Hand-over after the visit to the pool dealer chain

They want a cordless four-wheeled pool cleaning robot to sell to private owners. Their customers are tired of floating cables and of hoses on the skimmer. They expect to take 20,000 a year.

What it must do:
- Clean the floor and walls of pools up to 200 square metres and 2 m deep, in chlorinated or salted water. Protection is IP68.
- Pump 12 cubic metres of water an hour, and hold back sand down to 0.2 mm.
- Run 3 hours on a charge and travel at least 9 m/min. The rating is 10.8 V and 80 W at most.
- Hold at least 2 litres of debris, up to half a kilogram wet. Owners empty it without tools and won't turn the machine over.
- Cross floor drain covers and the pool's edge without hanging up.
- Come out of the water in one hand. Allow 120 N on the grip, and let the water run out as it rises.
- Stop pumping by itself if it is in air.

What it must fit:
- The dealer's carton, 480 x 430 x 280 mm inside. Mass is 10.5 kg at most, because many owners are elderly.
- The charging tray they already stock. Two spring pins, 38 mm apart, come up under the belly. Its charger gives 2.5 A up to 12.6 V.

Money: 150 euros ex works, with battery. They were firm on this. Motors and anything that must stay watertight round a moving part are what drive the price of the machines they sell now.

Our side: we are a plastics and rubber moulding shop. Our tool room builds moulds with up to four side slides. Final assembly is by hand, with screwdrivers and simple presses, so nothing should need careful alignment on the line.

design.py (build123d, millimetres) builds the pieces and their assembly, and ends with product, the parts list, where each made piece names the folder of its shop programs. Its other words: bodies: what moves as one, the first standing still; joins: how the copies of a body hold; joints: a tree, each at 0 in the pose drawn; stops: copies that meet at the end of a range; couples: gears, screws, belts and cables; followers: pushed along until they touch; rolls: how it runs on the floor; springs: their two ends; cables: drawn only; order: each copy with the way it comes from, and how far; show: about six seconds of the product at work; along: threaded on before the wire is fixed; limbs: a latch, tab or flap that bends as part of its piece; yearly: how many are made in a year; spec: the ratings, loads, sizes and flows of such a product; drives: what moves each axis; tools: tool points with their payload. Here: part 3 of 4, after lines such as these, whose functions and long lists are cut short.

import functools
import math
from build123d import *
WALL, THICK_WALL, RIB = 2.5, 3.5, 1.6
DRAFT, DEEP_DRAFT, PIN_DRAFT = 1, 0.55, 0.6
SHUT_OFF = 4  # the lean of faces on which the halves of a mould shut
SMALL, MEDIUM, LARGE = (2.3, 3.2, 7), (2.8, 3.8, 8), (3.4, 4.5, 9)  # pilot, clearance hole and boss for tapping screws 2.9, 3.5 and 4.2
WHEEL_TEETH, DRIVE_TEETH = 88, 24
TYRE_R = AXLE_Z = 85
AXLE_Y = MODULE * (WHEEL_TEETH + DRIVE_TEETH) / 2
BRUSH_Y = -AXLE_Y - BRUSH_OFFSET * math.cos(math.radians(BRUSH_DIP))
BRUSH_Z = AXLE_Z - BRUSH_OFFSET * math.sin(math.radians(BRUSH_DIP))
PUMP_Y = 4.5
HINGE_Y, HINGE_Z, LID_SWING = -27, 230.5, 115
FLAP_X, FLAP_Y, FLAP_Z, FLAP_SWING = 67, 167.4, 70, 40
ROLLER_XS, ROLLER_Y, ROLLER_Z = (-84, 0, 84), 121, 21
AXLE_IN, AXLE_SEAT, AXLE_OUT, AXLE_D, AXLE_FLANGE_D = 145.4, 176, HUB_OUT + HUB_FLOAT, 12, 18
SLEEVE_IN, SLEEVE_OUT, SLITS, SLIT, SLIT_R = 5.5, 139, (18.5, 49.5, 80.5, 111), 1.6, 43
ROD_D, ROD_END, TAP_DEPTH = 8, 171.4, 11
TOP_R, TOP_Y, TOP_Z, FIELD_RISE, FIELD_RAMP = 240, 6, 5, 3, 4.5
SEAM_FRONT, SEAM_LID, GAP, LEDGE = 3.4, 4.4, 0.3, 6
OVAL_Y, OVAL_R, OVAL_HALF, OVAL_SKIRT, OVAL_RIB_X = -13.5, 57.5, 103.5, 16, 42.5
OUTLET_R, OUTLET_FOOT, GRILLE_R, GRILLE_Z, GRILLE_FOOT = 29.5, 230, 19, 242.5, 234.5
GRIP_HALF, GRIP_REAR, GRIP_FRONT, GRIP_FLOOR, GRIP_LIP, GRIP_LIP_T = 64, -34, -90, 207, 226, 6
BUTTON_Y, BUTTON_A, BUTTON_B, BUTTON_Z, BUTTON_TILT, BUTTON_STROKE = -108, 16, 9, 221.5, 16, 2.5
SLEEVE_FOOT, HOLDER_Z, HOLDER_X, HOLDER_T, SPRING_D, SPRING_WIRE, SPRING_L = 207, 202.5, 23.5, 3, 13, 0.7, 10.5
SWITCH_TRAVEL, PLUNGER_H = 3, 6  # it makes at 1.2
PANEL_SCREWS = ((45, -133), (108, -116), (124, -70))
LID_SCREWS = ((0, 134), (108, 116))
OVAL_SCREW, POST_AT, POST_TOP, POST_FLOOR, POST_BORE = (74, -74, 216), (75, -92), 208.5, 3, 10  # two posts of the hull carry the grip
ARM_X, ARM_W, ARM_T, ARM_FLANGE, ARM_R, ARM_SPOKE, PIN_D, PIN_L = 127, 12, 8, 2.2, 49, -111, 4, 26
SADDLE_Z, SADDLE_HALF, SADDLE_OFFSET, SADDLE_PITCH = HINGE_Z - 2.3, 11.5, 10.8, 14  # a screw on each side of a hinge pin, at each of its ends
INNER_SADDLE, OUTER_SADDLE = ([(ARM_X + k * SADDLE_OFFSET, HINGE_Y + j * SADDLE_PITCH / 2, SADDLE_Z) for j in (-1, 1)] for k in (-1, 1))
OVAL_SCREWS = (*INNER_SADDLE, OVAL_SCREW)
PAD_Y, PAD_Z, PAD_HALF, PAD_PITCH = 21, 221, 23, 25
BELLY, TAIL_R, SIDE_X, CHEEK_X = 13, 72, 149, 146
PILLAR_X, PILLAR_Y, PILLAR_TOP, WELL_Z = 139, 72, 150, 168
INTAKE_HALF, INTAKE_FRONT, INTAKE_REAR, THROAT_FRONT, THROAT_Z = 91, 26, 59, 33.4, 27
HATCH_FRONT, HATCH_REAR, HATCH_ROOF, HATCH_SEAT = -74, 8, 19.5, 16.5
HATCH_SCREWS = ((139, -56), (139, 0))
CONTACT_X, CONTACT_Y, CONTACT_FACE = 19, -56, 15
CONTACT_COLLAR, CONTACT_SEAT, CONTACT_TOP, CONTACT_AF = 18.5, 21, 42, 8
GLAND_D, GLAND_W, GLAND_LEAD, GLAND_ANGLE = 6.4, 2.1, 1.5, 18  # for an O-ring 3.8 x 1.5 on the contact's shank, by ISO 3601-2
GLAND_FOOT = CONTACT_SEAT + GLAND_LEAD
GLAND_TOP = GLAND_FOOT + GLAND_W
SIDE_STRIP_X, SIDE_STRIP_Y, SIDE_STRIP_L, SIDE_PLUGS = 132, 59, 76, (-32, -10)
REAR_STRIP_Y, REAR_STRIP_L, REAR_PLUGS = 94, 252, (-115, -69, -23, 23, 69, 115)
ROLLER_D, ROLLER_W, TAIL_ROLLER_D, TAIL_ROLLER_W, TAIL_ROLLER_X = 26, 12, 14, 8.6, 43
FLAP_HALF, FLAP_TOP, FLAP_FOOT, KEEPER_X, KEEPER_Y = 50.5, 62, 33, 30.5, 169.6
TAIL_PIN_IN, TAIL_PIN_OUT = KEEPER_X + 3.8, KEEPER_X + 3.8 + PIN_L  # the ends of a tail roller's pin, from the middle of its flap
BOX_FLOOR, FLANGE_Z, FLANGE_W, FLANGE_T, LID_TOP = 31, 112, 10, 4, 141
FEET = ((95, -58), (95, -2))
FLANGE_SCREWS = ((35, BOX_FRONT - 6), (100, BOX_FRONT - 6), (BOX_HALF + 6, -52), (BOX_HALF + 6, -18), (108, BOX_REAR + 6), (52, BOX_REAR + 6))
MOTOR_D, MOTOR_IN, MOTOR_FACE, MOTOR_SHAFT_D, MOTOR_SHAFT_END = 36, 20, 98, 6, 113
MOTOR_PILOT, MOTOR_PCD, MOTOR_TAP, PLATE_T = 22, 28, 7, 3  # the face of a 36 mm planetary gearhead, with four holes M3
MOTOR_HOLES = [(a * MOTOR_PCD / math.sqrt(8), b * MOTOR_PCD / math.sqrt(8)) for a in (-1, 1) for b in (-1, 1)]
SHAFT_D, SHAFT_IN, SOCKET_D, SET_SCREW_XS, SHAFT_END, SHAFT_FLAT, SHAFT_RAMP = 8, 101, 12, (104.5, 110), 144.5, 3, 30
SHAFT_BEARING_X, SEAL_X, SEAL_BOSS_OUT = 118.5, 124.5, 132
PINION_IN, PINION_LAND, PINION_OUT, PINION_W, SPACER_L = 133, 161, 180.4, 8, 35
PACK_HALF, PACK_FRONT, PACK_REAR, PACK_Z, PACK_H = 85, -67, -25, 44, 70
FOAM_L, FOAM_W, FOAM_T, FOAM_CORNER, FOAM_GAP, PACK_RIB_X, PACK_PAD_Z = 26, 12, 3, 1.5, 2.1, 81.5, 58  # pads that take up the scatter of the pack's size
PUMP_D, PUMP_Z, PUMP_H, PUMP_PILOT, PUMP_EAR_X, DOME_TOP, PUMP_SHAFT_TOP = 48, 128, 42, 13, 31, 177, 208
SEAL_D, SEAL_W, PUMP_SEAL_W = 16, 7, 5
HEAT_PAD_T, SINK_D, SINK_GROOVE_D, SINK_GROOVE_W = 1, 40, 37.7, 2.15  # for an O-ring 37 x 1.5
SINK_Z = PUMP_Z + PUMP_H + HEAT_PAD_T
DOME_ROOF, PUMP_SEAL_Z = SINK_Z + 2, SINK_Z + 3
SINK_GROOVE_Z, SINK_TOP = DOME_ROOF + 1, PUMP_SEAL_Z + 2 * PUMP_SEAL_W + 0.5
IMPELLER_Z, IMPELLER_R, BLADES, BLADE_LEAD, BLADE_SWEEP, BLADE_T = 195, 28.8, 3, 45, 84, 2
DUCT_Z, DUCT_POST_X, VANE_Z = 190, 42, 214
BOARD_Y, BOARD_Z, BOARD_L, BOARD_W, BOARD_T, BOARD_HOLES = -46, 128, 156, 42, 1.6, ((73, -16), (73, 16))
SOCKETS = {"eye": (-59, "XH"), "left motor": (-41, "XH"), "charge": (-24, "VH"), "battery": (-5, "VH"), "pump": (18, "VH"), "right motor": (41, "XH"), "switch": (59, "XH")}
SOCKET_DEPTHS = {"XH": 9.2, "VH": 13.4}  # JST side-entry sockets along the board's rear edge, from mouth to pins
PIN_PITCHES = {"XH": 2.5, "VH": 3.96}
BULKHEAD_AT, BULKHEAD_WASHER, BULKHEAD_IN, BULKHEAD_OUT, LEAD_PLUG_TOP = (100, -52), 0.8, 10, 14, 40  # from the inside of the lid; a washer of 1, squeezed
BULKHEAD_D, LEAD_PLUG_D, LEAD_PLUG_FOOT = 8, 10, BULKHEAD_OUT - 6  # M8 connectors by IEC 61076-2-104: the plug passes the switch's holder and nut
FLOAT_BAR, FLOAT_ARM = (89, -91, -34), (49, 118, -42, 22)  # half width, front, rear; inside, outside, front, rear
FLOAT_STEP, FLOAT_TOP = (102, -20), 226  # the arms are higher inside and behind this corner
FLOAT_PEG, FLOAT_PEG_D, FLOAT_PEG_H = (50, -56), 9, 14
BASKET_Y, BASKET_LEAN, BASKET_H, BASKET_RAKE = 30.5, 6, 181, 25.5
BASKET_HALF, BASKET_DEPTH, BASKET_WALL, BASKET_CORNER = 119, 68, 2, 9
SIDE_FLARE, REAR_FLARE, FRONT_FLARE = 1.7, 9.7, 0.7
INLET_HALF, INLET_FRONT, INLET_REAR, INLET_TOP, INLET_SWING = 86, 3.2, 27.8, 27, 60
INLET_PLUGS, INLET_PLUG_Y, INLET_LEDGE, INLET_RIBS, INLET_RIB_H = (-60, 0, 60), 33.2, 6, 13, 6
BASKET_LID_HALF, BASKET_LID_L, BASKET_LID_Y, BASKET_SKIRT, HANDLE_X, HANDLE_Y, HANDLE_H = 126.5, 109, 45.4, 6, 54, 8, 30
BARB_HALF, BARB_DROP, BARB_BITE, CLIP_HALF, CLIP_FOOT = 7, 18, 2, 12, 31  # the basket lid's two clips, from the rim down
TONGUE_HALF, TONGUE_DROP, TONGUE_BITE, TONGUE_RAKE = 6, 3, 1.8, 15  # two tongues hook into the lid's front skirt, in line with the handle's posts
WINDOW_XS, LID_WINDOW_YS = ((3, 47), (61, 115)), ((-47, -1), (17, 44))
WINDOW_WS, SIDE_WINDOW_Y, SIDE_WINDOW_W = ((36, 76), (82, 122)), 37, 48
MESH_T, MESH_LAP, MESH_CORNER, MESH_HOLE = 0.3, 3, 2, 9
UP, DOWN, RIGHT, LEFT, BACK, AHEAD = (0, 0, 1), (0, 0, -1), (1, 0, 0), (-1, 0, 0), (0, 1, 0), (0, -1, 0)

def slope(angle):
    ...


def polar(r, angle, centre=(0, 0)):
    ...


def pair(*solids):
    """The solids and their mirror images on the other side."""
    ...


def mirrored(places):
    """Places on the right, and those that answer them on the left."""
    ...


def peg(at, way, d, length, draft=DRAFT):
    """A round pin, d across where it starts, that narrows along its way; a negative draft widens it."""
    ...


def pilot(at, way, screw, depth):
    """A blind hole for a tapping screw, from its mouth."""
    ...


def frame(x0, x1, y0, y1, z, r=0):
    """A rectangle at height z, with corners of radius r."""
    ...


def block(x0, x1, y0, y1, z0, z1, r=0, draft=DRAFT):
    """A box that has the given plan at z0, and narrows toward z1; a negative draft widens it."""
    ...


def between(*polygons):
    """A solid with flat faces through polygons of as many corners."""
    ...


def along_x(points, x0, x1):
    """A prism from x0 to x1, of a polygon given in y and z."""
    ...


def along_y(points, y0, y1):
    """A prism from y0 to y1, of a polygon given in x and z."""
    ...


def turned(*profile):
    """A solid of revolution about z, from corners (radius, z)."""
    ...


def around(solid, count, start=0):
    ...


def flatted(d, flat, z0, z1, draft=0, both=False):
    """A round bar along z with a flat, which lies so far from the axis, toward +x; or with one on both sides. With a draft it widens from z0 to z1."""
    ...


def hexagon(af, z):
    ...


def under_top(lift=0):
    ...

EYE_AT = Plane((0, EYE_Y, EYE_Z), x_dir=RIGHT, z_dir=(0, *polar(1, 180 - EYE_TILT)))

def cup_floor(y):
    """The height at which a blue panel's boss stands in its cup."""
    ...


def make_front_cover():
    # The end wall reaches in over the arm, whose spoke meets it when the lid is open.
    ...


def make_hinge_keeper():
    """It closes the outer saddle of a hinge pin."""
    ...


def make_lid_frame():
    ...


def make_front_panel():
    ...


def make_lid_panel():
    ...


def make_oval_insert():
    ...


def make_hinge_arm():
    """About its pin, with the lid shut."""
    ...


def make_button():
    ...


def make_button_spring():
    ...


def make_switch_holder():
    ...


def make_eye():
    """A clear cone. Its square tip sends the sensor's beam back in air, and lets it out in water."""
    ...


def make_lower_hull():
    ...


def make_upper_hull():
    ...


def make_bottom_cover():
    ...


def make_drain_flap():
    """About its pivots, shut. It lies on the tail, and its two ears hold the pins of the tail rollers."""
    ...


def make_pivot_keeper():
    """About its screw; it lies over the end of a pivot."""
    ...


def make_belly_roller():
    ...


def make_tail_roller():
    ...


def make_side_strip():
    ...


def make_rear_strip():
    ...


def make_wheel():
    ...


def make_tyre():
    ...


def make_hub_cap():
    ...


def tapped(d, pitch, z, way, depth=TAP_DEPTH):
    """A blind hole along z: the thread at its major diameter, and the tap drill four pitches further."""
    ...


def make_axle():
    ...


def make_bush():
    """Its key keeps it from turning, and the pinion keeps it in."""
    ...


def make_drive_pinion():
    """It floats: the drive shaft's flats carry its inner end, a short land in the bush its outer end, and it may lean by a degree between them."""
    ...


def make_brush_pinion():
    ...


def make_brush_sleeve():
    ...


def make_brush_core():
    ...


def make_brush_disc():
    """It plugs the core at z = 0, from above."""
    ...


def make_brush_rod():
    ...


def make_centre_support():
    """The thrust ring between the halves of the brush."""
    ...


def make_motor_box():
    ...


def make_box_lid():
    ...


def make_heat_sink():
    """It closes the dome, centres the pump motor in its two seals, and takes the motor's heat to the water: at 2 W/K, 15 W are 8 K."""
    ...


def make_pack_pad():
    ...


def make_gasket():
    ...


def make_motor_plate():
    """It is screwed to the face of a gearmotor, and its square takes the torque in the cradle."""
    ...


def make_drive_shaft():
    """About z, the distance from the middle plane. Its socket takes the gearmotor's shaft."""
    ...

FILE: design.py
def contact_head():
    """Corners (radius, z) of a charging contact, from the middle of its face to its shank, before its collar is trimmed to a hexagon. A spigot pushes the O-ring past the lead-in, and shuts its gland."""
    spigot = GLAND_D / 2 - 0.1
    return [(0, CONTACT_FACE), (3.1, CONTACT_FACE), (3.5, CONTACT_FACE + 0.4), (3.5, CONTACT_COLLAR), (4.7, CONTACT_COLLAR), (4.7, CONTACT_SEAT),
            (spigot, CONTACT_SEAT), (spigot, GLAND_FOOT), (2, GLAND_FOOT)]


def make_contact():
    with BuildPart() as contact:
        with BuildSketch(Plane.XZ):
            Polygon(*contact_head(), (2, CONTACT_TOP - 0.5), (1.5, CONTACT_TOP), (0, CONTACT_TOP), align=None)
        revolve(axis=Axis.Z)
        add(between(hexagon(CONTACT_AF, CONTACT_FACE), hexagon(CONTACT_AF, CONTACT_TOP)), mode=Mode.INTERSECT)
    return contact.part


def sector(r0, r1, a0, a1, z):
    arcs = [Edge.make_three_point_arc(*(polar(r, a) + (z,) for a in angles)) for r, angles in ((r1, (a0, (a0 + a1) / 2, a1)), (r0, (a1, (a0 + a1) / 2, a0)))]
    return Face(Wire([arcs[0], Edge.make_line(arcs[0] @ 1, arcs[1] @ 0), arcs[1], Edge.make_line(arcs[1] @ 1, arcs[0] @ 0)]))

def helicoid(r0, r1, low, high, sweep):
    """A strip of a left-handed screw about z, sweep degrees long. Where it crosses +x it lies from low to high above the impeller's middle."""
    per_mm, middle = 360 / BLADE_LEAD, (IMPELLER_Z + PUMP_SHAFT_TOP) / 2
    foot, top = middle + low - sweep / 2 / per_mm - 0.5, middle + high + sweep / 2 / per_mm + 0.5
    start = sector(r0, r1, (middle + low - foot) * per_mm, (middle + high - foot) * per_mm, foot)
    screw = Solid.extrude_linear_with_rotation(start, (0, 0, foot), (0, 0, top - foot), (foot - top) * per_mm)
    return screw & Solid.extrude(sector(r0 - 1, r1 + 1, -sweep / 2, sweep / 2, foot - 1), (0, 0, top - foot + 2))


def blade_shadows(r):
    """What lies under the middle of each blade, out to a radius."""
    return around(helicoid(5, r, -15, 0, BLADE_SWEEP - 0.4), BLADES)


def make_impeller():
    high = PUMP_SHAFT_TOP + 0.2 - IMPELLER_Z
    with BuildPart() as impeller:
        # Under the blades the hub has its draft the other way.
        add([peg((0, 0, IMPELLER_Z), UP, 12.6, high), *(peg((0, 0, IMPELLER_Z), UP, 12.7, high, -DRAFT) & ramp for ramp in blade_shadows(7.5))])
        add(around(helicoid(5.5, IMPELLER_R, -BLADE_T / 2, BLADE_T / 2, BLADE_SWEEP), BLADES))
        add(flatted(MOTOR_SHAFT_D, MOTOR_SHAFT_D / 2 - 0.5, IMPELLER_Z + high, IMPELLER_Z, PIN_DRAFT), mode=Mode.SUBTRACT)
    return impeller.part


def make_duct():
    """About the pump's axis. A bell mouth leads to the impeller, and the top lies under the outlet of the oval insert."""
    top = OUTLET_FOOT + 3
    with BuildPart() as duct:
        with BuildSketch(Plane.XZ):
            Polygon((OUTLET_R + 3.2, DUCT_Z), (OUTLET_R + 5.5, DUCT_Z), (OUTLET_R + 5.4, DUCT_Z + 1), (OUTLET_R + 3, DUCT_Z + 3.4), (OUTLET_R + 2.2, DUCT_Z + 6.5), (OUTLET_R + 1.7, top),
                    (OUTLET_R - 0.3, top), (OUTLET_R + 0.2, DUCT_Z + 6), (OUTLET_R + 1.1, DUCT_Z + 2.3), align=None)
        revolve(axis=Axis.Z)
        # Two vanes, set across the gaps of the grille, straighten the jet and keep fingers from the impeller.
        add([Rot(0, 0, turn) * block(-OUTLET_R - 0.8, OUTLET_R + 0.8, -0.7, 0.7, VANE_Z, top, draft=-DRAFT) for turn in (-45, 45)])
        add(Pos(0, -PUMP_Y) * under_top(FIELD_RISE - OVAL_SKIRT - GAP), mode=Mode.INTERSECT)
        add(pair(block(OUTLET_R + 3.8, DUCT_POST_X + 5, -5, 5, DUCT_Z, DUCT_Z + WALL, 2)))
        add(pair(peg((DUCT_POST_X, 0, DUCT_Z), UP, SMALL[1], WALL, 0)), mode=Mode.SUBTRACT)
    return duct.part


def make_float():
    """Closed-cell foam that leaves the robot about 5 N heavy in water. It stands on two pegs of the box lid, round the pump, and the grip holds it down."""
    (half, front, rear), low = FLOAT_BAR, GRIP_FLOOR - WALL - LID_TOP
    with BuildPart() as foam:
        add([block(-half, half, front, rear, 0, low, 5), *pair(block(*FLOAT_ARM, 0, FLOAT_TOP - LID_TOP, 5))])
        add([block(-130, 130, front - 5, FLOAT_STEP[1], low, FLOAT_TOP, draft=-DRAFT), *pair(block(FLOAT_STEP[0], 130, front, 30, low, FLOAT_TOP, draft=-DRAFT))], mode=Mode.SUBTRACT)
        add(pair(peg((*FLOAT_PEG, 0), UP, FLOAT_PEG_D + 0.2, FLOAT_PEG_H + 1, 1.5), block(POST_AT[0] - 10, 100, front - 10, POST_AT[1] + 9.5, 0, FLOAT_TOP, 3, -DRAFT)), mode=Mode.SUBTRACT)
    return foam.part


def make_controller_board():
    with BuildPart() as board:
        with BuildSketch():
            Rectangle(BOARD_L, BOARD_W)
            with Locations(*mirrored(BOARD_HOLES)):
                Circle(SMALL[1] / 2, mode=Mode.SUBTRACT)
        extrude(amount=BOARD_T)
    return board.part


# The basket: y and z are across and along the way it is lifted out

BASKET_AT = Plane((0, BASKET_Y, THROAT_Z), x_dir=RIGHT, z_dir=(0, *polar(1, 90 - BASKET_LEAN)))
BASKET_FLOOR = Plane((0, 0, 0), x_dir=RIGHT, z_dir=(0, *polar(1, 90 + BASKET_LEAN)))
BASKET_RIM = Plane((0, BASKET_LID_Y, BASKET_H - BASKET_LID_Y * slope(BASKET_RAKE)), x_dir=RIGHT, z_dir=(0, *polar(1, 90 - BASKET_RAKE)))
BASKET_TOP = Plane(BASKET_AT.location * BASKET_RIM.location)
# The outer faces of the walls, z pointing out and y up
FRONT_WALL = Plane((0, 0, 0), x_dir=RIGHT, z_dir=(0, *polar(1, 180 + FRONT_FLARE)))
REAR_WALL = Plane((0, BASKET_DEPTH, 0), x_dir=LEFT, z_dir=(0, *polar(1, -REAR_FLARE)))
SIDE_WALL, LEFT_WALL = (Plane((k * BASKET_HALF, SIDE_WINDOW_Y, 0), x_dir=(0, k, 0), z_dir=(k, 0, -slope(SIDE_FLARE))) for k in (1, -1))


def basket_form(inset):
    """The basket's walls as one solid, which runs on past floor and rim."""
    ends = (-10, BASKET_H + 20)
    side = [(BASKET_HALF + z * slope(SIDE_FLARE) - inset, z) for z in ends]
    front = [(inset - z * slope(FRONT_FLARE), z) for z in ends]
    rear = [(BASKET_DEPTH + z * slope(REAR_FLARE) - inset, z) for z in ends]
    with BuildPart() as form:
        add(along_y([*side, *((-x, z) for x, z in side[::-1])], -220, 220))
        add(along_x([*rear, *front[::-1]], -220, 220), mode=Mode.INTERSECT)
        fillet(form.edges().group_by(Axis.Z)[1], BASKET_CORNER - inset)
    return form.solid()


def basket_windows():
    """For each wall the spans (across, up) of its windows."""
    across = [*((x0, min(x1, BASKET_HALF - 11)) for x0, x1 in WINDOW_XS)]
    across += [(-x1, -x0) for x0, x1 in across]
    tall = (*WINDOW_WS, (WINDOW_WS[1][1] + 6, BASKET_H - 10))
    return {"front": [(x, z) for x in across for z in tall], "rear": [(x, z) for x in across for z in WINDOW_WS], "side": [((-SIDE_WINDOW_W / 2, SIDE_WINDOW_W / 2), z) for z in WINDOW_WS]}


def window_cuts(wall, spans):
    return [wall * block(*x, *z, -BASKET_WALL - 0.2, 0.5, 2, -12) for x, z in spans]


def basket_barb():
    """On the right, under the rim; the window of the lid's clip drops over it, and hangs on its square underside."""
    tip = BASKET_LID_HALF - 1.2 + BARB_BITE
    return BASKET_RIM * between(*([(x, -w, top), (x, w, top), (x, w, foot), (x, -w, foot)] for x, w, top, foot in (
        (tip - 5, BARB_HALF + 0.1, 8 - BARB_DROP, -BARB_DROP - 0.05), (tip, BARB_HALF, 1 - BARB_DROP, -BARB_DROP))))


def basket_tongue():
    """On the right of the front wall, under the rim: it keeps the lid's long edge down against the flow. The skirt rides over its ramp, and hangs on its raked underside."""
    tip = 1.3 - BASKET_LID_L / 2 - TONGUE_BITE
    hook = -TONGUE_DROP - TONGUE_BITE * slope(TONGUE_RAKE)
    return BASKET_RIM * Pos(HANDLE_X, tip, hook) * between(*([(-w, y, top), (w, y, top), (w, y, foot), (-w, y, foot)] for y, w, top, foot in (
        (4, TONGUE_HALF + 0.2, 4.8, 4 * slope(TONGUE_RAKE)), (0, TONGUE_HALF, 0.8, 0))))


def make_basket():
    windows = basket_windows()
    with BuildPart() as room:
        add(basket_form(BASKET_WALL))
        split(bisect_by=BASKET_FLOOR.offset(BASKET_WALL), keep=Keep.TOP)
        add(block(-INLET_HALF - 2, INLET_HALF + 2, -5, INLET_PLUG_Y + 5.4, INLET_TOP, -2, draft=-DRAFT), mode=Mode.SUBTRACT)
    with BuildPart() as basket:
        add(basket_form(0))
        add(pair(basket_tongue()))
        split(bisect_by=BASKET_FLOOR, keep=Keep.TOP)
        split(bisect_by=BASKET_RIM, keep=Keep.BOTTOM)
        add(pair(basket_barb()))
        add(room.part, mode=Mode.SUBTRACT)
        # The inlet, with a ledge for the free edge of its flap, and the hollow under the ledge that holds the flap
        inlet = block(-INLET_HALF, INLET_HALF, INLET_FRONT, INLET_REAR, INLET_TOP, -2, draft=-DRAFT)
        add([inlet - along_x([(0, INLET_TOP + 1), (INLET_LEDGE, INLET_TOP + 1), (INLET_LEDGE, INLET_TOP - 1.5), (0, INLET_TOP - 6)], -BASKET_HALF, BASKET_HALF),
             block(-INLET_HALF, INLET_HALF, INLET_PLUG_Y - 2.8, INLET_PLUG_Y + 3.2, INLET_TOP - 2, -2, draft=-DEEP_DRAFT)], mode=Mode.SUBTRACT)
        add([peg((x, INLET_PLUG_Y, INLET_TOP), DOWN, 3, 3, 0) for x in INLET_PLUGS], mode=Mode.SUBTRACT)
        add([*window_cuts(FRONT_WALL, windows["front"]), *window_cuts(REAR_WALL, windows["rear"]), *pair(*window_cuts(SIDE_WALL, windows["side"]))], mode=Mode.SUBTRACT)
    return basket.part


def clip_section():
    """Corners (x, z) of the basket lid's right clip: down its inside from the skirt, and up its outside."""
    inner, knee = BASKET_LID_HALF - 1.3, -BARB_DROP - 5
    return [(inner, -BASKET_SKIRT), (inner + 0.2, knee), (inner + 3.3, -CLIP_FOOT), (inner + 5.2, -CLIP_FOOT), (inner + 2.1, knee + 0.3), (inner + 1.9, -BASKET_SKIRT)]


def tongue_slot(reach):
    """The right slot in the front skirt of the basket's lid, from just inside the skirt to so far outside it."""
    sill = lambda out: -TONGUE_DROP - 0.2 - out * slope(TONGUE_RAKE)
    return Pos(HANDLE_X, 1.3 - BASKET_LID_L / 2) * between(*([(-w, -out, 0), (w, -out, 0), (w, -out, sill(out)), (-w, -out, sill(out))]
                                                             for out in (-0.5, reach) for w in [TONGUE_HALF + 0.8 + out * slope(SHUT_OFF)]))


def make_basket_lid():
    """About the middle of the basket's rim."""
    half, length, top, skirt = BASKET_LID_HALF, BASKET_LID_L / 2, BASKET_WALL + 0.2, -BASKET_SKIRT
    with BuildPart() as lid:
        add(block(-half - 0.6, half + 0.6, -length - 0.6, length + 0.6, skirt, top, 12))
        fillet(lid.faces().sort_by(Axis.Z)[-1].edges(), 1.8)
        add(block(-half + 1.3, half - 1.3, -length + 1.3, length - 1.3, skirt, 0, 10.2), mode=Mode.SUBTRACT)
        add(pair(tongue_slot(3)), mode=Mode.SUBTRACT)
        # At each end a clip with a window, flared for a finger, and a lip inside the rim that keeps the wall in it
        bar, sides = -BARB_DROP - 0.2, block(0, half + 10, -CLIP_HALF, CLIP_HALF, skirt, -CLIP_FOOT, draft=DEEP_DRAFT)
        add(pair((along_y(clip_section(), -CLIP_HALF, CLIP_HALF) & sides) - block(half - 3, half + 3, -BARB_HALF - 0.6, BARB_HALF + 0.6, bar, bar + 8, draft=0)))
        wall = lambda y: BASKET_HALF + BASKET_RIM.from_local_coords((0, y, 0)).Z * slope(SIDE_FLARE) - BASKET_WALL - 0.25
        add(pair(between(*([(wall(y) - u, y - math.copysign(k, y), z) for y, u in ((-20, k), (20, k), (20, 1.8 - k / 2), (-20, 1.8 - k / 2))] for z, k in ((0, 0), (-5, 0.5))))))
        add(pair(peg((HANDLE_X, HANDLE_Y, top - 1), UP, 16, 2, 10), peg((half - 19, HANDLE_Y, top - 1), UP, 6.5, 2.2, 5)))
        add([Pos(0, HANDLE_Y) * turned((3.6, top - 1), (4.8, top - 1), (4.7, top + 0.5), (3.7, top + 0.5)), peg((0, HANDLE_Y, top - 1), UP, 3.6, 2.2)])  # the mark of the gate
        add(pair(*(block(*x, *y, -1, top + 1, 2, -20) for x in ((x0 + 0.6, x1 - 0.6) for x0, x1 in WINDOW_XS) for y in ((y0 + 0.6, y1 - 0.6) for y0, y1 in LID_WINDOW_YS))), mode=Mode.SUBTRACT)
        add(pair(peg((HANDLE_X, HANDLE_Y, -1), UP, MEDIUM[1], 6, 0)), mode=Mode.SUBTRACT)
    return lid.part


def make_basket_handle():
    """About the middle between the feet of its posts."""
    half = HANDLE_X + 7
    with BuildPart() as handle:
        add(block(-half, half, -7, 7, HANDLE_H - 6, HANDLE_H, 6.9))
        fillet(handle.faces().sort_by(Axis.Z)[-1].edges(), 1.5)
        add(block(-half + 2, half - 2, -5, 5, HANDLE_H - 6, HANDLE_H - 2.4, 4.9), mode=Mode.SUBTRACT)
        add(pair(peg((HANDLE_X, 0, 0), UP, 10.4, HANDLE_H - 1, -DRAFT)))
        add(pair(pilot((HANDLE_X, 0, 0), UP, MEDIUM, HANDLE_H - 2.5)), mode=Mode.SUBTRACT)
    return handle.part


def mesh_span(spans):
    """Left, right, foot and top of a mesh that laps over the edges of these windows."""
    xs, zs = [v for x, _ in spans for v in x], [v for _, z in spans for v in z]
    return min(xs) - MESH_LAP, max(xs) + MESH_LAP, min(zs) - MESH_LAP, max(zs) + MESH_LAP


def mesh(spans, holes=()):
    """Filter mesh of 180 microns, flat on z = 0."""
    with BuildPart() as panel:
        extrude(Face(frame(*mesh_span(spans), 0, MESH_CORNER)), amount=MESH_T, dir=UP)
        if holes:
            add([peg((x, y, 0), UP, MESH_HOLE, MESH_T, 0) for x, y in holes], mode=Mode.SUBTRACT)
    return panel.part


def make_front_mesh():
    return mesh(basket_windows()["front"])


def make_rear_mesh():
    return mesh(basket_windows()["rear"])


def make_side_mesh():
    return mesh(basket_windows()["side"])


def top_windows():
    return [((-WINDOW_XS[1][1], WINDOW_XS[1][1]), (LID_WINDOW_YS[0][0] + 1.5, LID_WINDOW_YS[1][1] - 1.5))]


def make_top_mesh():
    return mesh(top_windows(), mirrored([(HANDLE_X, HANDLE_Y)]))


def make_inlet_flap():
    """It lies on the inlet, buttoned to the ledge; a thin line lets it lift, and ribs keep it on its seat under a basket full of water."""
    with BuildPart() as flap:
        with BuildSketch(Plane.YZ):
            Polygon(*((y, INLET_TOP + t) for y, t in ((BASKET_WALL + 0.2, 0), (INLET_PLUG_Y + 4, 0), (INLET_PLUG_Y + 4, 2), (INLET_REAR + 3, 2), (INLET_REAR + 2, 0.9),
                                                      (INLET_REAR - 1, 0.9), (INLET_REAR - 2, 1.5), (BASKET_WALL + 0.2, 1.5))), align=None)
        extrude(amount=INLET_HALF + 1.5, both=True)
        rib = [(y, INLET_TOP + t) for y, t in ((BASKET_WALL + 0.6, 1), (INLET_REAR - 2.2, 1), (INLET_REAR - 4, INLET_RIB_H), (INLET_LEDGE + 1, INLET_RIB_H))]
        add([along_x(rib, x - 1, x + 1) for x in ((INLET_HALF - 2) * (2 * k / (INLET_RIBS - 1) - 1) for k in range(INLET_RIBS))])
        add([Pos(x, INLET_PLUG_Y, INLET_TOP) * turned((0, 0), (1.5, 0), (1.5, -2), (2.1, -2), (2.1, -2.6), (0.8, -5), (0, -5)) for x in INLET_PLUGS])
    return flap.part


# Bought parts

TAPPING_HEADS = {2.9: (5.5, 2.4, 3.6, 1.4), 3.5: (6.6, 2.9, 4.5, 1.7), 4.2: (8, 3.5, 5.2, 2)}  # across, high, across the top, high at the rim
PAN_HEADS = {3: (5.6, 2.4, 3.2, 1.1), 4: (8, 3.1, 4.9, 1.4), 5: (9.5, 3.7, 5.7, 1.7)}


def make_screw(d, length):
    """A pan head screw with a cross recess: a tapping screw, or ISO 7045."""
    across, high, top, rim = TAPPING_HEADS.get(d) or PAN_HEADS[d]
    tip, point = (0.1 * d, 0.8 * d) if d in TAPPING_HEADS else (0.38 * d, 0.12 * d)
    with BuildPart() as screw:
        add(turned((0, high), (top / 2, high), (across / 2, rim), (across / 2, 0), (d / 2, 0), (d / 2, point - length), (tip, -length), (0, -length)))
        wing = [(-0.45 * d, high), (0.45 * d, high), (0.15 * d, 0.4 * high), (-0.15 * d, 0.4 * high)]
        add([along_x(wing, -0.1 * d, 0.1 * d), along_y(wing, -0.1 * d, 0.1 * d)], mode=Mode.SUBTRACT)
    return screw.part


def make_ring(bore, d, z0, z1):
    """A washer, an insert, or a bearing's ring."""
    with BuildPart() as ring:
        add(turned((bore / 2, z0), (d / 2, z0), (d / 2, z1), (bore / 2, z1)))
    return ring.part


def make_nut(d, af, high):
    with BuildPart() as nut:
        add(between(hexagon(af, 0), hexagon(af, high)))
        add(peg((0, 0, 0), UP, d, high, 0), mode=Mode.SUBTRACT)
    return nut.part


def make_set_screw():
    with BuildPart() as screw:
        add(turned((0, 0), (1.5, 0), (1.5, -2.6), (1.1, -3), (0, -3)))
        add(between(hexagon(1.5, 0), hexagon(1.5, -1.2)), mode=Mode.SUBTRACT)
    return screw.part


def make_pin():
    with BuildPart() as pin:
        add(peg((0, 0, 0), UP, PIN_D, PIN_L, 0))
        chamfer(pin.edges().filter_by(GeomType.CIRCLE), 0.4)
    return pin.part


def make_o_ring(bore, cord):
    with BuildPart() as ring:
        Torus((bore + cord) / 2, cord / 2)
    return ring.part


def make_lip_seal(shaft, wide):
    """Its open side is toward +z; its two lips are drawn as they are when free."""
    r, s = SEAL_D / 2 + 0.1, shaft / 2
    with BuildPart() as seal:
        add(turned((s - 0.1, 0), (r, 0), (r, wide), (r - 1.3, wide), (r - 1.3, 1.5), (s + 1.5, 1.5), (s + 1.5, wide - 1), (s + 0.3, wide - 1),
                   (s - 0.2, wide - 2), (s - 0.2, wide - 2.6), (s + 0.5, 1.2), (s - 0.1, 0.4)))
    return seal.part


def make_bulkhead():
    """A potted M8 socket that is fitted from inside, about the inner face of the lid."""
    with BuildPart() as socket:
        add([peg((0, 0, -BULKHEAD_IN), UP, BULKHEAD_D, BULKHEAD_IN + BULKHEAD_OUT, 0), between(hexagon(13, -BULKHEAD_WASHER - 3), hexagon(13, -BULKHEAD_WASHER))])
    return socket.part


def make_lead_plug():
    """The M8 plug that is moulded on the lead of the switch and of the sensor."""
    foot, top, bore, r = LEAD_PLUG_FOOT, LEAD_PLUG_TOP, BULKHEAD_D / 2, LEAD_PLUG_D / 2
    with BuildPart() as body:
        add(turned((0, BULKHEAD_OUT), (bore, BULKHEAD_OUT), (bore, foot), (r, foot), (r, foot + 10), (r - 0.5, foot + 10), (r - 0.5, top - 10), (3, top), (0, top)))
    return body.part


def make_ring_terminal():
    with BuildPart() as terminal:
        add([peg((0, 0, 0), UP, 8, 0.8, 0), block(-2, 2, 0, 8, 0, 0.8, draft=0), peg((0, 7, 2), BACK, 4, 6, 0)])
        add(peg((0, 0, 0), UP, 4.3, 1, 0), mode=Mode.SUBTRACT)
    return terminal.part


def make_gearmotor():
    """About z, the distance from the middle plane: brushless motor and planetary gearhead."""
    r, joint = MOTOR_D / 2, MOTOR_FACE - 32
    with BuildPart() as case:
        add(turned((0, MOTOR_IN), (r - 1, MOTOR_IN), (r, MOTOR_IN + 1), (r, joint - 1), (r - 0.6, joint - 1), (r - 0.6, joint), (r, joint), (r, MOTOR_FACE),
                   (MOTOR_PILOT / 2, MOTOR_FACE), (MOTOR_PILOT / 2, MOTOR_FACE + 2), (0, MOTOR_FACE + 2)))
        add([peg((0, 0, MOTOR_FACE - 12), UP, MOTOR_SHAFT_D + 0.04, 15, 0), *(peg((x, y, MOTOR_FACE), DOWN, 3, MOTOR_TAP, 0) for x, y in MOTOR_HOLES)], mode=Mode.SUBTRACT)
    return case.part


def make_gearmotor_shaft():
    with BuildPart() as shaft:
        add([peg((0, 0, MOTOR_FACE - 12), UP, MOTOR_SHAFT_D, SHAFT_IN - MOTOR_FACE + 12, 0), flatted(MOTOR_SHAFT_D, MOTOR_SHAFT_D / 2 - 0.5, SHAFT_IN, MOTOR_SHAFT_END)])
    return shaft.part


def make_pump_motor():
    r, top, ears = PUMP_D / 2, PUMP_Z + PUMP_H, LID_TOP - THICK_WALL
    with BuildPart() as case:
        add(turned((0, PUMP_Z), (r - 2, PUMP_Z), (r, PUMP_Z + 2), (r, top - 1), (r - 1, top), (PUMP_PILOT / 2, top), (PUMP_PILOT / 2, top + 3), (0, top + 3)))
        add(block(-PUMP_EAR_X - 3.6, PUMP_EAR_X + 3.6, -5, 5, ears - WALL, ears, 3, 0))
        add([peg((0, 0, PUMP_Z + 6), UP, MOTOR_SHAFT_D + 0.04, PUMP_H, 0), *pair(peg((PUMP_EAR_X, 0, ears), DOWN, SMALL[1], WALL, 0))], mode=Mode.SUBTRACT)
    return case.part


def make_pump_shaft():
    with BuildPart() as shaft:
        add([peg((0, 0, PUMP_Z + 6), UP, MOTOR_SHAFT_D, IMPELLER_Z - PUMP_Z - 6, 0), flatted(MOTOR_SHAFT_D, MOTOR_SHAFT_D / 2 - 0.5, IMPELLER_Z, PUMP_SHAFT_TOP)])
        add(tapped(3, 0.5, PUMP_SHAFT_TOP, -1, 9), mode=Mode.SUBTRACT)
    return shaft.part


def make_battery_pack():
    """Eighteen upright cells 18650 in two rows, sleeved, with their protection board."""
    with BuildPart() as pack:
        add(block(-PACK_HALF, PACK_HALF, PACK_FRONT, PACK_REAR, PACK_Z, PACK_Z + PACK_H, 8, 0))
    return pack.part


def make_switch():
    """About the face of its holder: a panel switch with a high, flat plunger and a potted lead."""
    with BuildPart() as body:
        add(turned((0, -18), (4.5, -18), (4.5, -13), (6, -13), (6, 0), (6.9, 0), (6.9, 2), (4.05, 2), (4.05, -4), (0, -4)))
    return body.part


def make_switch_plunger():
    with BuildPart() as plunger:
        add(turned((0, SWITCH_TRAVEL - 4), (4, SWITCH_TRAVEL - 4), (4, PLUNGER_H - 0.4), (3.6, PLUNGER_H), (0, PLUNGER_H)))
    return plunger.part


def make_water_sensor():
    """An infrared emitter and receiver, potted in the eye."""
    with BuildPart() as sensor:
        add(turned((0, -1.2), (4.95, -1.2), (4.95, -14), (0, -14)))
    return sensor.part


# Places. Pairs go right, then left; wheels go right front, right rear, left front, left rear.

SIDES = (1, -1)
WHEELS = [(k, y) for k in SIDES for y in (-AXLE_Y, AXLE_Y)]
FLAPS = [(k * FLAP_X, FLAP_Y, FLAP_Z) for k in SIDES]
PIVOTS = [(k * FLAP_X, end) for k in SIDES for end in SIDES]


def at(point, way=UP):
    """A place whose z points along a way; a screw's head lies on that side."""
    return Plane(point, z_dir=way).location


def on_wheel(k, y, x=0):
    return Plane((k * x, y, AXLE_Z), x_dir=(0, k, 0), z_dir=(k, 0, 0)).location


def on_brush(k, x=0):
    return Plane((k * x, BRUSH_Y, BRUSH_Z), x_dir=(0, k, 0), z_dir=(k, 0, 0)).location


def on_drive(k, x=0):
    return Plane((k * x, 0, AXLE_Z), x_dir=UP, z_dir=(k, 0, 0)).location


def on_pump(z=0):
    return Pos(0, PUMP_Y, z)


def pad_places(k):
    """The foam pads on one side of the pack: on its top, its end and its back."""
    middle = (PACK_FRONT + PACK_REAR) / 2
    return [Plane(point, along, way).location for point, along, way in (((k * (PACK_HALF - FOAM_W / 2), middle, PACK_Z + PACK_H), BACK, UP), ((k * PACK_HALF, middle, PACK_PAD_Z), BACK, (k, 0, 0)),
                                                                        ((k * (PACK_HALF - 10 - FOAM_L / 2), PACK_REAR, PACK_PAD_Z), RIGHT, BACK))]


def on_wall(wall):
    """Where a mesh lies on the inner face of a wall of the basket."""
    return BASKET_AT.location * wall.offset(-BASKET_WALL - MESH_T).location


if __name__ == "__main__":
    small_screw, slim_screw, medium_screw, long_screw, large_screw = make_screw(2.9, 9.5), make_screw(2.9, 13), make_screw(3.5, 13), make_screw(3.5, 16), make_screw(4.2, 16)
    screw_m3, screw_m3_short, screw_m4, screw_m4_long, screw_m5 = make_screw(3, 10), make_screw(3, 8), make_screw(4, 10), make_screw(4, 45), make_screw(5, 10)
    washer_m3, washer_m4, washer_m5 = make_ring(3.2, 9, 0, 0.8), make_ring(4.3, 12, 0, 1), make_ring(5.3, 15, 0, 1.2)
    wheel, tyre, hub_cap, axle, bush, pin = make_wheel(), make_tyre(), make_hub_cap(), make_axle(), make_bush(), make_pin()
    drive_pinion, drive_shaft, gearmotor, gearmotor_shaft, motor_plate = make_drive_pinion(), make_drive_shaft(), make_gearmotor(), make_gearmotor_shaft(), make_motor_plate()
    brush_pinion, brush_sleeve, brush_core, brush_disc = make_brush_pinion(), make_brush_sleeve(), make_brush_core(), make_brush_disc()
    hinge_arm, drain_flap, pivot_keeper, tail_roller, belly_roller = make_hinge_arm(), make_drain_flap(), make_pivot_keeper(), make_tail_roller(), make_belly_roller()
    side_strip, side_mesh, contact, terminal = make_side_strip(), make_side_mesh(), make_contact(), make_ring_terminal()
    bulkhead, bulkhead_washer, bulkhead_nut, lead_plug = make_bulkhead(), make_ring(BULKHEAD_D, 12, -1, 0), make_nut(BULKHEAD_D, 11, 3), make_lead_plug()
    shaft_inner, shaft_outer, spacer, shaft_seal = make_ring(8, 10.6, 0, 5), make_ring(10.6, 16, 0, 5), make_ring(4.3, 6, 0, SPACER_L), make_lip_seal(SHAFT_D, SEAL_W)
    thin_nut, wave_washer, nut_m4, o_ring = make_nut(4, 7, 2), make_ring(4.3, 9, 0, 0.5), make_nut(4, 7, 3.2), make_o_ring(3.8, 1.5)
    insert, set_screw, pack_pad, hinge_keeper, pump_seal = make_ring(3, 4, -6, 0), make_set_screw(), make_pack_pad(), make_hinge_keeper(), make_lip_seal(MOTOR_SHAFT_D, PUMP_SEAL_W)
    basket_top, box_floor, box_roof = BASKET_TOP.location, BOX_FLOOR + THICK_WALL, LID_TOP - THICK_WALL
    assembly = Compound(children=[
        make_lower_hull(),  # Lower hull-1
        make_upper_hull(),  # Upper hull-1
        *[Pos(k * PILLAR_X, y, WELL_Z) * medium_screw for k in SIDES for y in (-PILLAR_Y, PILLAR_Y)],  # Hull screw
        make_bottom_cover(),  # Bottom cover-1
        *[at((x, y, HATCH_SEAT), DOWN) * medium_screw for x, y in mirrored(HATCH_SCREWS)],  # Bottom screw
        at((0, CONTACT_Y, BELLY + 3), DOWN) * small_screw,  # Contact well screw-1
        *[Location((k * SIDE_STRIP_X, SIDE_STRIP_Y, BELLY), (0, 0, 90)) * side_strip for k in SIDES],  # Side strip
        Pos(0, REAR_STRIP_Y, BELLY) * make_rear_strip(),  # Rear strip-1
        *[at((x, ROLLER_Y, ROLLER_Z), RIGHT) * belly_roller for x in ROLLER_XS],  # Belly roller
        *[at((x - PIN_L / 2, ROLLER_Y, ROLLER_Z), RIGHT) * pin for x in ROLLER_XS],  # Roller pin
        *[Pos(place) * drain_flap for place in FLAPS],  # Drain flap
        *[at((x + end * TAIL_ROLLER_X, FLAP_Y, FLAP_Z), RIGHT) * tail_roller for x, end in PIVOTS],  # Tail roller
        *[at((x + end * TAIL_PIN_IN, FLAP_Y, FLAP_Z), (end, 0, 0)) * pin for x, end in PIVOTS],  # Tail pin
        *[Plane((x + end * KEEPER_X, KEEPER_Y, FLAP_Z), x_dir=(end, 0, 0), z_dir=BACK).location * pivot_keeper for x, end in PIVOTS],  # Pivot keeper
        *[at((x + end * KEEPER_X, KEEPER_Y + 1.6, FLAP_Z), BACK) * small_screw for x, end in PIVOTS],  # Keeper screw
        *[on_wheel(k, y) * axle for k, y in WHEELS],  # Axle
        *[on_wheel(k, y, AXLE_IN - 1.2) * washer_m5 for k, y in WHEELS],  # Axle washer
        *[on_wheel(-k, y, 1.2 - AXLE_IN) * screw_m5 for k, y in WHEELS],  # Axle screw
        *[on_wheel(k, y) * wheel for k, y in WHEELS],  # Wheel
        *[on_wheel(k, y) * tyre for k, y in WHEELS],  # Tyre
        *[on_wheel(k, y) * hub_cap for k, y in WHEELS],  # Hub cap
        *[on_wheel(k, y, AXLE_OUT) * washer_m5 for k, y in WHEELS],  # Wheel washer
        *[on_wheel(k, y, AXLE_OUT + 1.2) * screw_m5 for k, y in WHEELS],  # Wheel screw
        *[Pos(0, y, z - AXLE_Z) * on_drive(k) * bush for y, z in ((0, AXLE_Z), (BRUSH_Y, BRUSH_Z)) for k in SIDES],  # Bush
        *[on_brush(k) * brush_pinion for k in SIDES],  # Brush pinion
        *[on_brush(k) * brush_core for k in SIDES],  # Brush core
        *[on_brush(k) * brush_sleeve for k in SIDES],  # Brush sleeve
        *[place * brush_disc for k in SIDES for place in (on_brush(k, SLEEVE_OUT), on_brush(-k, -SLEEVE_IN))],  # Brush disc
        on_brush(1) * make_centre_support(),  # Centre support-1
        on_brush(1) * make_brush_rod(),  # Brush rod-1
        *[on_brush(k, ROD_END) * washer_m4 for k in SIDES],  # Rod washer
        *[on_brush(k, ROD_END + 1) * screw_m4 for k in SIDES],  # Rod screw
        make_motor_box(),  # Motor box-1
        *[at((x, y, HATCH_ROOF), DOWN) * medium_screw for x, y in mirrored(FEET)],  # Foot screw
        *[Pos(x, y, FLANGE_Z) * insert for x, y in mirrored(FLANGE_SCREWS)],  # Flange insert
        *[Pos(x, y, FLANGE_Z + FLANGE_T) * screw_m3 for x, y in mirrored(FLANGE_SCREWS)],  # Flange screw
        make_gasket(),  # Gasket-1
        *[Pos(k * CONTACT_X, CONTACT_Y) * contact for k in SIDES],  # Contact
        *[Pos(k * CONTACT_X, CONTACT_Y, GLAND_TOP - GLAND_W / 2) * o_ring for k in SIDES],  # Contact seal
        *[Pos(k * CONTACT_X, CONTACT_Y, box_floor) * thin_nut for k in SIDES],  # Contact seat nut
        *[Pos(k * CONTACT_X, CONTACT_Y, box_floor + 2) * terminal for k in SIDES],  # Ring terminal
        *[Pos(k * CONTACT_X, CONTACT_Y, box_floor + 2.8) * wave_washer for k in SIDES],  # Contact washer
        *[Pos(k * CONTACT_X, CONTACT_Y, box_floor + 3.3) * nut_m4 for k in SIDES],  # Contact nut
        make_battery_pack(),  # Battery pack-1

        *[place * pack_pad for k in SIDES for place in pad_places(k)],  # Pack pad
        *[on_drive(k) * gearmotor for k in SIDES],  # Gearmotor
        *[on_drive(k) * gearmotor_shaft for k in SIDES],  # Gearmotor shaft
        *[on_drive(k, MOTOR_FACE) * motor_plate for k in SIDES],  # Motor plate
        *[on_drive(k, MOTOR_FACE + PLATE_T) * Pos(x, y) * screw_m3_short for k in SIDES for x, y in MOTOR_HOLES],  # Plate screw
        *[on_drive(k) * drive_shaft for k in SIDES],  # Drive shaft
        *[Pos(k * x, 0, AXLE_Z + MOTOR_SHAFT_D / 2 + 2.5) * set_screw for k in SIDES for x in SET_SCREW_XS],  # Set screw
        *[on_drive(k, SHAFT_BEARING_X) * shaft_inner for k in SIDES],  # Shaft bearing inner ring
        *[on_drive(k, SHAFT_BEARING_X) * shaft_outer for k in SIDES],  # Shaft bearing outer ring
        *[on_drive(k, SEAL_X) * shaft_seal for k in SIDES],  # Shaft seal
        *[on_drive(k) * drive_pinion for k in SIDES],  # Drive pinion
        *[on_drive(k, SHAFT_END) * spacer for k in SIDES],  # Pinion spacer
        *[on_drive(k, SHAFT_END + SPACER_L) * washer_m4 for k in SIDES],  # Pinion washer
        *[on_drive(k, SHAFT_END + SPACER_L + 1) * screw_m4_long for k in SIDES],  # Pinion screw
        make_box_lid(),  # Box lid-1
        Location((0, BOARD_Y, BOARD_Z + BOARD_T), (0, 180, 0)) * make_controller_board(),  # Controller board-1
        *[at((x, BOARD_Y + y, BOARD_Z), DOWN) * small_screw for x, y in mirrored(BOARD_HOLES)],  # Board screw
        *[Pos(x, y, box_roof) * bulkhead_washer for x, y in mirrored([BULKHEAD_AT])],  # Bulkhead washer
        *[Pos(x, y, box_roof) * bulkhead for x, y in mirrored([BULKHEAD_AT])],  # Bulkhead socket
        *[Pos(x, y, LID_TOP) * bulkhead_nut for x, y in mirrored([BULKHEAD_AT])],  # Bulkhead nut
        *[Pos(x, y, box_roof) * lead_plug for x, y in mirrored([BULKHEAD_AT])],  # Lead plug
        on_pump() * make_pump_motor(),  # Pump motor-1
        on_pump() * make_pump_shaft(),  # Pump shaft-1
        *[at((k * PUMP_EAR_X, PUMP_Y, LID_TOP - THICK_WALL - WALL), DOWN) * small_screw for k in SIDES],  # Pump screw
        on_pump() * make_heat_sink(),  # Heat sink-1
        on_pump(SINK_GROOVE_Z + SINK_GROOVE_W / 2) * make_o_ring(37, 1.5),  # Heat sink seal-1
        on_pump(SINK_Z) * make_ring(PUMP_PILOT + 1, PUMP_D - 2, -HEAT_PAD_T - 0.25, 0),  # Heat pad-1
        *[at((0, PUMP_Y, z), way) * pump_seal for z, way in ((PUMP_SEAL_Z, UP), (PUMP_SEAL_Z + 2 * PUMP_SEAL_W, DOWN))],  # Pump seal
        on_pump() * make_impeller(),  # Impeller-1
        on_pump(PUMP_SHAFT_TOP + 0.2) * washer_m3,  # Impeller washer-1
        on_pump(PUMP_SHAFT_TOP + 1) * screw_m3_short,  # Impeller screw-1
        on_pump() * make_duct(),  # Duct-1
        *[Pos(k * DUCT_POST_X, PUMP_Y, DUCT_Z + WALL) * small_screw for k in SIDES],  # Duct screw
        Pos(0, 0, LID_TOP) * make_float(),  # Float-1
        BASKET_AT.location * make_basket(),  # Basket-1
        BASKET_AT.location * make_inlet_flap(),  # Inlet flap-1
        on_wall(FRONT_WALL) * make_front_mesh(),  # Front mesh-1
        on_wall(REAR_WALL) * make_rear_mesh(),  # Rear mesh-1
        *[on_wall(wall) * side_mesh for wall in (SIDE_WALL, LEFT_WALL)],  # Side mesh
        basket_top * make_basket_lid(),  # Basket lid-1
        basket_top * Pos(0, 0, -MESH_T) * make_top_mesh(),  # Top mesh-1
        basket_top * Pos(0, HANDLE_Y, BASKET_WALL + 1.2) * make_basket_handle(),  # Basket handle-1
        *[basket_top * at((k * HANDLE_X, HANDLE_Y, 0), DOWN) * medium_screw for k in SIDES],  # Handle screw
        make_front_cover(),  # Front cover-1
        make_front_panel(),  # Front panel-1
        *[at((x, y, cup_floor(y) - WALL), DOWN) * small_screw for x, y in mirrored(PANEL_SCREWS)],  # Panel screw
        make_oval_insert(),  # Oval insert-1
        *[at((x, y, z - THICK_WALL), DOWN) * slim_screw for x, y, z in mirrored(OVAL_SCREWS)],  # Oval screw
        *[Pos(k * (ARM_X + SADDLE_OFFSET), HINGE_Y, SADDLE_Z) * hinge_keeper for k in SIDES],  # Hinge keeper
        *[at((x, y, z - THICK_WALL), DOWN) * slim_screw for x, y, z in mirrored(OUTER_SADDLE)],  # Hinge screw
        *[at((x, y, POST_TOP - POST_FLOOR), DOWN) * large_screw for x, y in mirrored([POST_AT])],  # Grip screw
        EYE_AT.location * make_eye(),  # Eye-1
        EYE_AT.location * make_water_sensor(),  # Water sensor-1
        make_button(),  # Button-1
        Pos(0, BUTTON_Y, HOLDER_Z + 2) * make_button_spring(),  # Button spring-1
        Pos(0, BUTTON_Y, HOLDER_Z) * make_switch_holder(),  # Switch holder-1
        Pos(0, BUTTON_Y, HOLDER_Z) * make_switch(),  # Switch-1
        Pos(0, BUTTON_Y, HOLDER_Z) * make_switch_plunger(),  # Switch plunger-1
        Pos(0, BUTTON_Y, HOLDER_Z - HOLDER_T - 3) * make_nut(12, 14, 3),  # Switch nut-1
        *[at((k * HOLDER_X, BUTTON_Y, HOLDER_Z - HOLDER_T), DOWN) * slim_screw for k in SIDES],  # Holder screw
        make_lid_frame(),  # Lid frame-1
        make_lid_panel(),  # Lid panel-1
        *[at((x, y, cup_floor(y) - WALL), DOWN) * small_screw for x, y in mirrored(LID_SCREWS)],  # Lid screw
        *[Pos(k * ARM_X, HINGE_Y, HINGE_Z) * hinge_arm for k in SIDES],  # Hinge arm
        *[at((k * ARM_X - PIN_L / 2, HINGE_Y, HINGE_Z), RIGHT) * pin for k in SIDES],  # Hinge pin
        *[at((k * ARM_X + end * PAD_PITCH / 2, PAD_Y, PAD_Z - 3.3), DOWN) * long_screw for k in SIDES for end in SIDES],  # Arm screw
    ])


def copies(name, *numbers):
    return [f"{name}-{n}" for n in numbers]


def every(name, count):
    return copies(name, *range(1, count + 1))


def made(material, finish, folder):
    return {"folder": folder, "material": material, "finish": finish}


def put(names, way, travel):
    return {"put": [names] if isinstance(names, str) else names, "from": list(way), "travel": travel}


def hinge(name, on, point, axis=RIGHT, **more):
    return {"name": name, "type": "hinge", "on": on, "moves": name, "at": list(point), "axis": list(axis), **more}


def cable(d, finish, *points):
    return {"d": d, "finish": finish, "through": [["hull", list(point), list(way)] for point, way in points]}


def run(distance):
    """Both drives turned until the robot has rolled so far ahead."""
    turn = -math.degrees(distance / TYRE_R) * WHEEL_TEETH / DRIVE_TEETH
    return {"right drive": turn, "left drive": turn}


def plug(name, aside=0):
    """The way of a lead from its pins in a socket of the board, out to the plug's back."""
    x, series = SOCKETS[name]
    edge = BOARD_Y + BOARD_W / 2
    return [((x + aside, y, BOARD_Z - 3), BACK) for y in (edge - SOCKET_DEPTHS[series] + 1, edge)]


def wires(name, cores, spacing, *points):
    """A wire from each pin of a socket, side by side. cores: (diameter, colour); points: (place, way, the way across the wires)."""
    pitch, first = PIN_PITCHES[SOCKETS[name][1]], (1 - len(cores)) / 2
    return [cable(d, f"{colour} plastic", *plug(name, (first + n) * pitch), *((Vector(point) + Vector(across) * (first + n) * spacing, way) for point, way, across in points))
            for n, (d, colour) in enumerate(cores)]


GREY, BLUE, BLACK, WHITE, RUBBER, STEEL = "#b9b8b2 plastic", "#35b0ee plastic", "#121214 plastic", "#f0eee6 plastic", "black rubber", "stainless steel"
SIDE_NAMES = ("right", "left")
WHEEL_NAMES = [f"{side} {end} wheel" for side in SIDE_NAMES for end in ("front", "rear")]
LIFT, RIM_UP = tuple(BASKET_AT.z_dir), tuple(BASKET_AT.from_local_coords(BASKET_RIM.z_dir) - BASKET_AT.origin)
RIM_DOWN, EYE_IN = tuple(-Vector(RIM_UP)), tuple(-EYE_AT.z_dir)
inward = lambda wall: tuple(BASKET_AT.origin - BASKET_AT.from_local_coords(wall.z_dir))
GEARMOTOR = "brushless gear motor 36 mm, 12 V 15 W, 51:1, 78 rpm, 1.2 N m, D-shaft 6 mm, with driver and Hall sensors"
PUMP_MOTOR = "brushless pump motor 48 mm, 12 V 50 W, 2800 rpm, with driver and thermal cut-out"
SWITCH = "waterproof momentary push switch M12, IP68, 24 V 0.1 A, with potted lead"
# Screws and pins are stainless A4. The machine screws of axles, shafts, rod and motor plates go in with medium threadlocker;
# the pinion screws clamp their spacers, and leave the pinions free.
TAPPING = {"2.9x9.5": ("Contact well screw", "Keeper screw", "Board screw", "Pump screw", "Duct screw", "Panel screw", "Lid screw"), "2.9x13": ("Oval screw", "Hinge screw", "Holder screw"),
           "3.5x13": ("Hull screw", "Bottom screw", "Foot screw", "Handle screw"), "3.5x16": ("Arm screw",), "4.2x16": ("Grip screw",)}
PAN_HEAD = {"M3x8": ("Impeller screw", "Plate screw"), "M3x10": ("Flange screw",), "M4x10": ("Rod screw",), "M4x45": ("Pinion screw",), "M5x10": ("Axle screw", "Wheel screw")}


def thread(d, pitch, z0, z1, male=False, place=(0, 0)):
    return {"male": male, "d": d, "pitch": pitch, "from": [*place, z0], "to": [*place, z1]}


PIECES = {
    "Lower hull": made("ABS", BLACK, "lower_hull"),
    "Upper hull": made("ABS", BLACK, "upper_hull"),
    "Bottom cover": made("ABS", BLACK, "bottom_cover"),
    "Front cover": made("ASA", GREY, "front_cover"),
    "Front panel": made("ASA", BLUE, "front_panel"),
    "Lid frame": made("ASA", GREY, "lid_frame"),
    "Lid panel": made("ASA", BLUE, "lid_panel"),
    "Oval insert": made("ABS", BLACK, "oval_insert"),
    "Hinge arm": made("acetal (POM)", WHITE, "hinge_arm"),
    "Hinge keeper": made("ABS", BLACK, "hinge_keeper"),
    "Button": made("ASA", BLUE, "button"),
    "Button spring": made("stainless steel 304", STEEL, "button_spring"),
    "Switch holder": made("ABS", BLACK, "switch_holder"),
    "Eye": made("PC", "clear", "eye"),
    "Wheel": made("acetal (POM)", "#1f86d8 plastic", "wheel"),
    "Tyre": made("rubber EPDM", RUBBER, "tyre"),
    "Hub cap": made("ASA", BLUE, "hub_cap"),
    "Axle": made("stainless steel 316", STEEL, "axle"),
    "Bush": made("HDPE", WHITE, "bush"),
    "Drive pinion": made("acetal (POM)", WHITE, "drive_pinion"),
    "Drive shaft": made("stainless steel 316", STEEL, "drive_shaft"),
    "Brush pinion": made("acetal (POM)", WHITE, "brush_pinion"),
    "Brush core": made("PVC", WHITE, "brush_core"),
    "Brush sleeve": made("rubber EPDM", RUBBER, "brush_sleeve"),
    "Brush disc": made("ABS", WHITE, "brush_disc"),
    "Brush rod": made("stainless steel 316", STEEL, "brush_rod"),
    "Centre support": made("acetal (POM)", WHITE, "centre_support"),
    "Side strip": made("rubber EPDM", RUBBER, "side_strip"),
    "Rear strip": made("rubber EPDM", RUBBER, "rear_strip"),
    "Belly roller": made("acetal (POM)", BLACK, "belly_roller"),
    "Tail roller": made("acetal (POM)", BLACK, "tail_roller"),
    "Drain flap": made("ABS", "#85878b plastic", "drain_flap"),
    "Pivot keeper": made("ABS", BLACK, "pivot_keeper"),
    "Motor box": made("ABS", BLACK, "motor_box"),
    "Box lid": made("ABS", BLACK, "box_lid"),
    "Motor plate": made("PA6-GF30", BLACK, "motor_plate"),
    "Heat sink": made("aluminium 6061-T6", "dark grey anodised aluminium", "heat_sink"),
    "Pack pad": made("foam", "black foam", "pack_pad"),
    "Gasket": made("silicone", "white silicone", "gasket"),
    "Contact": made("brass C260", "gold", "contact"),
    "Controller board": made("FR4", "green", "controller_board"),
    "Impeller": made("PP-GF30", BLACK, "impeller"),
    "Duct": made("ABS", BLACK, "duct"),
    "Float": made("foam", "black foam", "float"),  # expanded polypropylene, 50 g a litre
    "Basket": made("PP", WHITE, "basket"),
    "Basket lid": made("PP", WHITE, "basket_lid"),
    "Basket handle": made("PP", WHITE, "basket_handle"),
    "Inlet flap": made("rubber EPDM", RUBBER, "inlet_flap"),
    **{f"{where} mesh": made("fabric", "#c3c5cc fabric", f"{where.lower()}_mesh") for where in ("Top", "Front", "Rear", "Side")},  # woven polyester monofilament
    "Gearmotor": {"bought": GEARMOTOR, "finish": "aluminium", "material": "steel", "grams": 430, "threads": [thread(3, 0.5, MOTOR_FACE, MOTOR_FACE - MOTOR_TAP, place=hole) for hole in MOTOR_HOLES]},
    "Gearmotor shaft": {"bought": GEARMOTOR, "finish": STEEL, "material": "stainless steel 304"},
    "Pump motor": {"bought": PUMP_MOTOR, "finish": "white plastic", "material": "steel", "grams": 400},
    "Pump shaft": {"bought": PUMP_MOTOR, "finish": STEEL, "material": "stainless steel 316", "threads": [thread(3, 0.5, PUMP_SHAFT_TOP, PUMP_SHAFT_TOP - 9)]},
    "Battery pack": {"bought": "lithium-ion pack 3S6P, 10.8 V 15.3 Ah, with 20 A protection board and thermistor", "finish": "#c8502a plastic", "material": "PVC", "grams": 950},
    "Switch": {"bought": SWITCH, "finish": STEEL, "material": "stainless steel 316", "grams": 9, "threads": [thread(12, 0.75, 0, -13, True)]},
    "Switch plunger": {"bought": SWITCH, "finish": STEEL, "material": "stainless steel 316", "grams": 1},
    "Water sensor": {"bought": "potted infrared reflex sensor 10 mm, 3.3 V", "finish": "black plastic", "material": "PC", "grams": 2},
    # The seals are packed with waterproof grease. The pump's two face each other: the grease lies between them, and the upper one shows the grit its closed back.
    "Shaft seal": {"bought": "twin-lip seal TC 8x16x7 NBR, stainless spring", "finish": RUBBER, "material": "rubber NBR", "grams": 2},
    "Pump seal": {"bought": "twin-lip seal TC 6x16x5 NBR, stainless spring", "finish": RUBBER, "material": "rubber NBR", "grams": 2},
    "Heat sink seal": {"bought": "ORING 37x1.5"},
    "Heat pad": {"bought": "thermal pad 46x14x1.25, 3 W/mK, adhesive on one side", "finish": "grey silicone", "material": "silicone"},
    "Ring terminal": {"bought": "crimp ring terminal M4, 1.5 mm2", "finish": "tin", "material": "copper", "grams": 1},
    "Contact seal": {"bought": "ORING 3.8x1.5"},
    # The terminal is clamped between two nuts, so that no plastic lies in the joint that carries the current.
    "Contact seat nut": {"bought": "ISO4035 M4", "finish": STEEL},
    "Contact washer": {"bought": "DIN137 M4", "finish": STEEL},
    "Contact nut": {"bought": "ISO4032 M4", "finish": STEEL},
    "Flange insert": {"bought": "INSERT M3x6"},
    "Set screw": {"bought": "ISO4026 M3x3", "finish": STEEL},
    "Bulkhead socket": {"bought": "keyed M8 panel connector IP68, 4 poles, rear mounting, potted wires", "finish": "black plastic", "material": "PA6-GF30", "grams": 5, "threads": [thread(BULKHEAD_D, 1, 0, BULKHEAD_OUT, True)]},
    "Lead plug": {"bought": "keyed M8 cable plug IP68, 4 poles, moulded on its lead", "finish": "black plastic", "material": "PA6-GF30", "grams": 6, "threads": [thread(BULKHEAD_D, 1, LEAD_PLUG_FOOT, BULKHEAD_OUT)]},
    "Bulkhead washer": {"bought": "sealing washer M8, 8x12x1 EPDM", "finish": RUBBER, "material": "rubber EPDM"},
    "Bulkhead nut": {"bought": "panel nut M8x1, 11 across flats", "finish": STEEL, "material": "stainless steel 316", "threads": [thread(BULKHEAD_D, 1, 0, 3)]},
    "Pinion spacer": {"bought": "spacer sleeve 6x4.3x35 A4", "finish": STEEL, "material": "stainless steel 316"},
    "Switch nut": {"bought": "panel nut M12x0.75, 14 across flats", "finish": STEEL, "material": "stainless steel 316", "threads": [thread(12, 0.75, 0, 3)]},
    "Roller pin": {"bought": "ISO2338 4x26", "finish": STEEL},
    "Tail pin": {"bought": "ISO2338 4x26", "finish": STEEL},
    "Hinge pin": {"bought": "centre-grooved pin ISO 8742 4x26", "finish": STEEL, "material": "stainless steel 316"},  # its three ridges bite into the arm, and aren't drawn
    **{f"Shaft bearing {ring} ring": {"bought": "BEARING 688", "finish": STEEL} for ring in ("inner", "outer")},
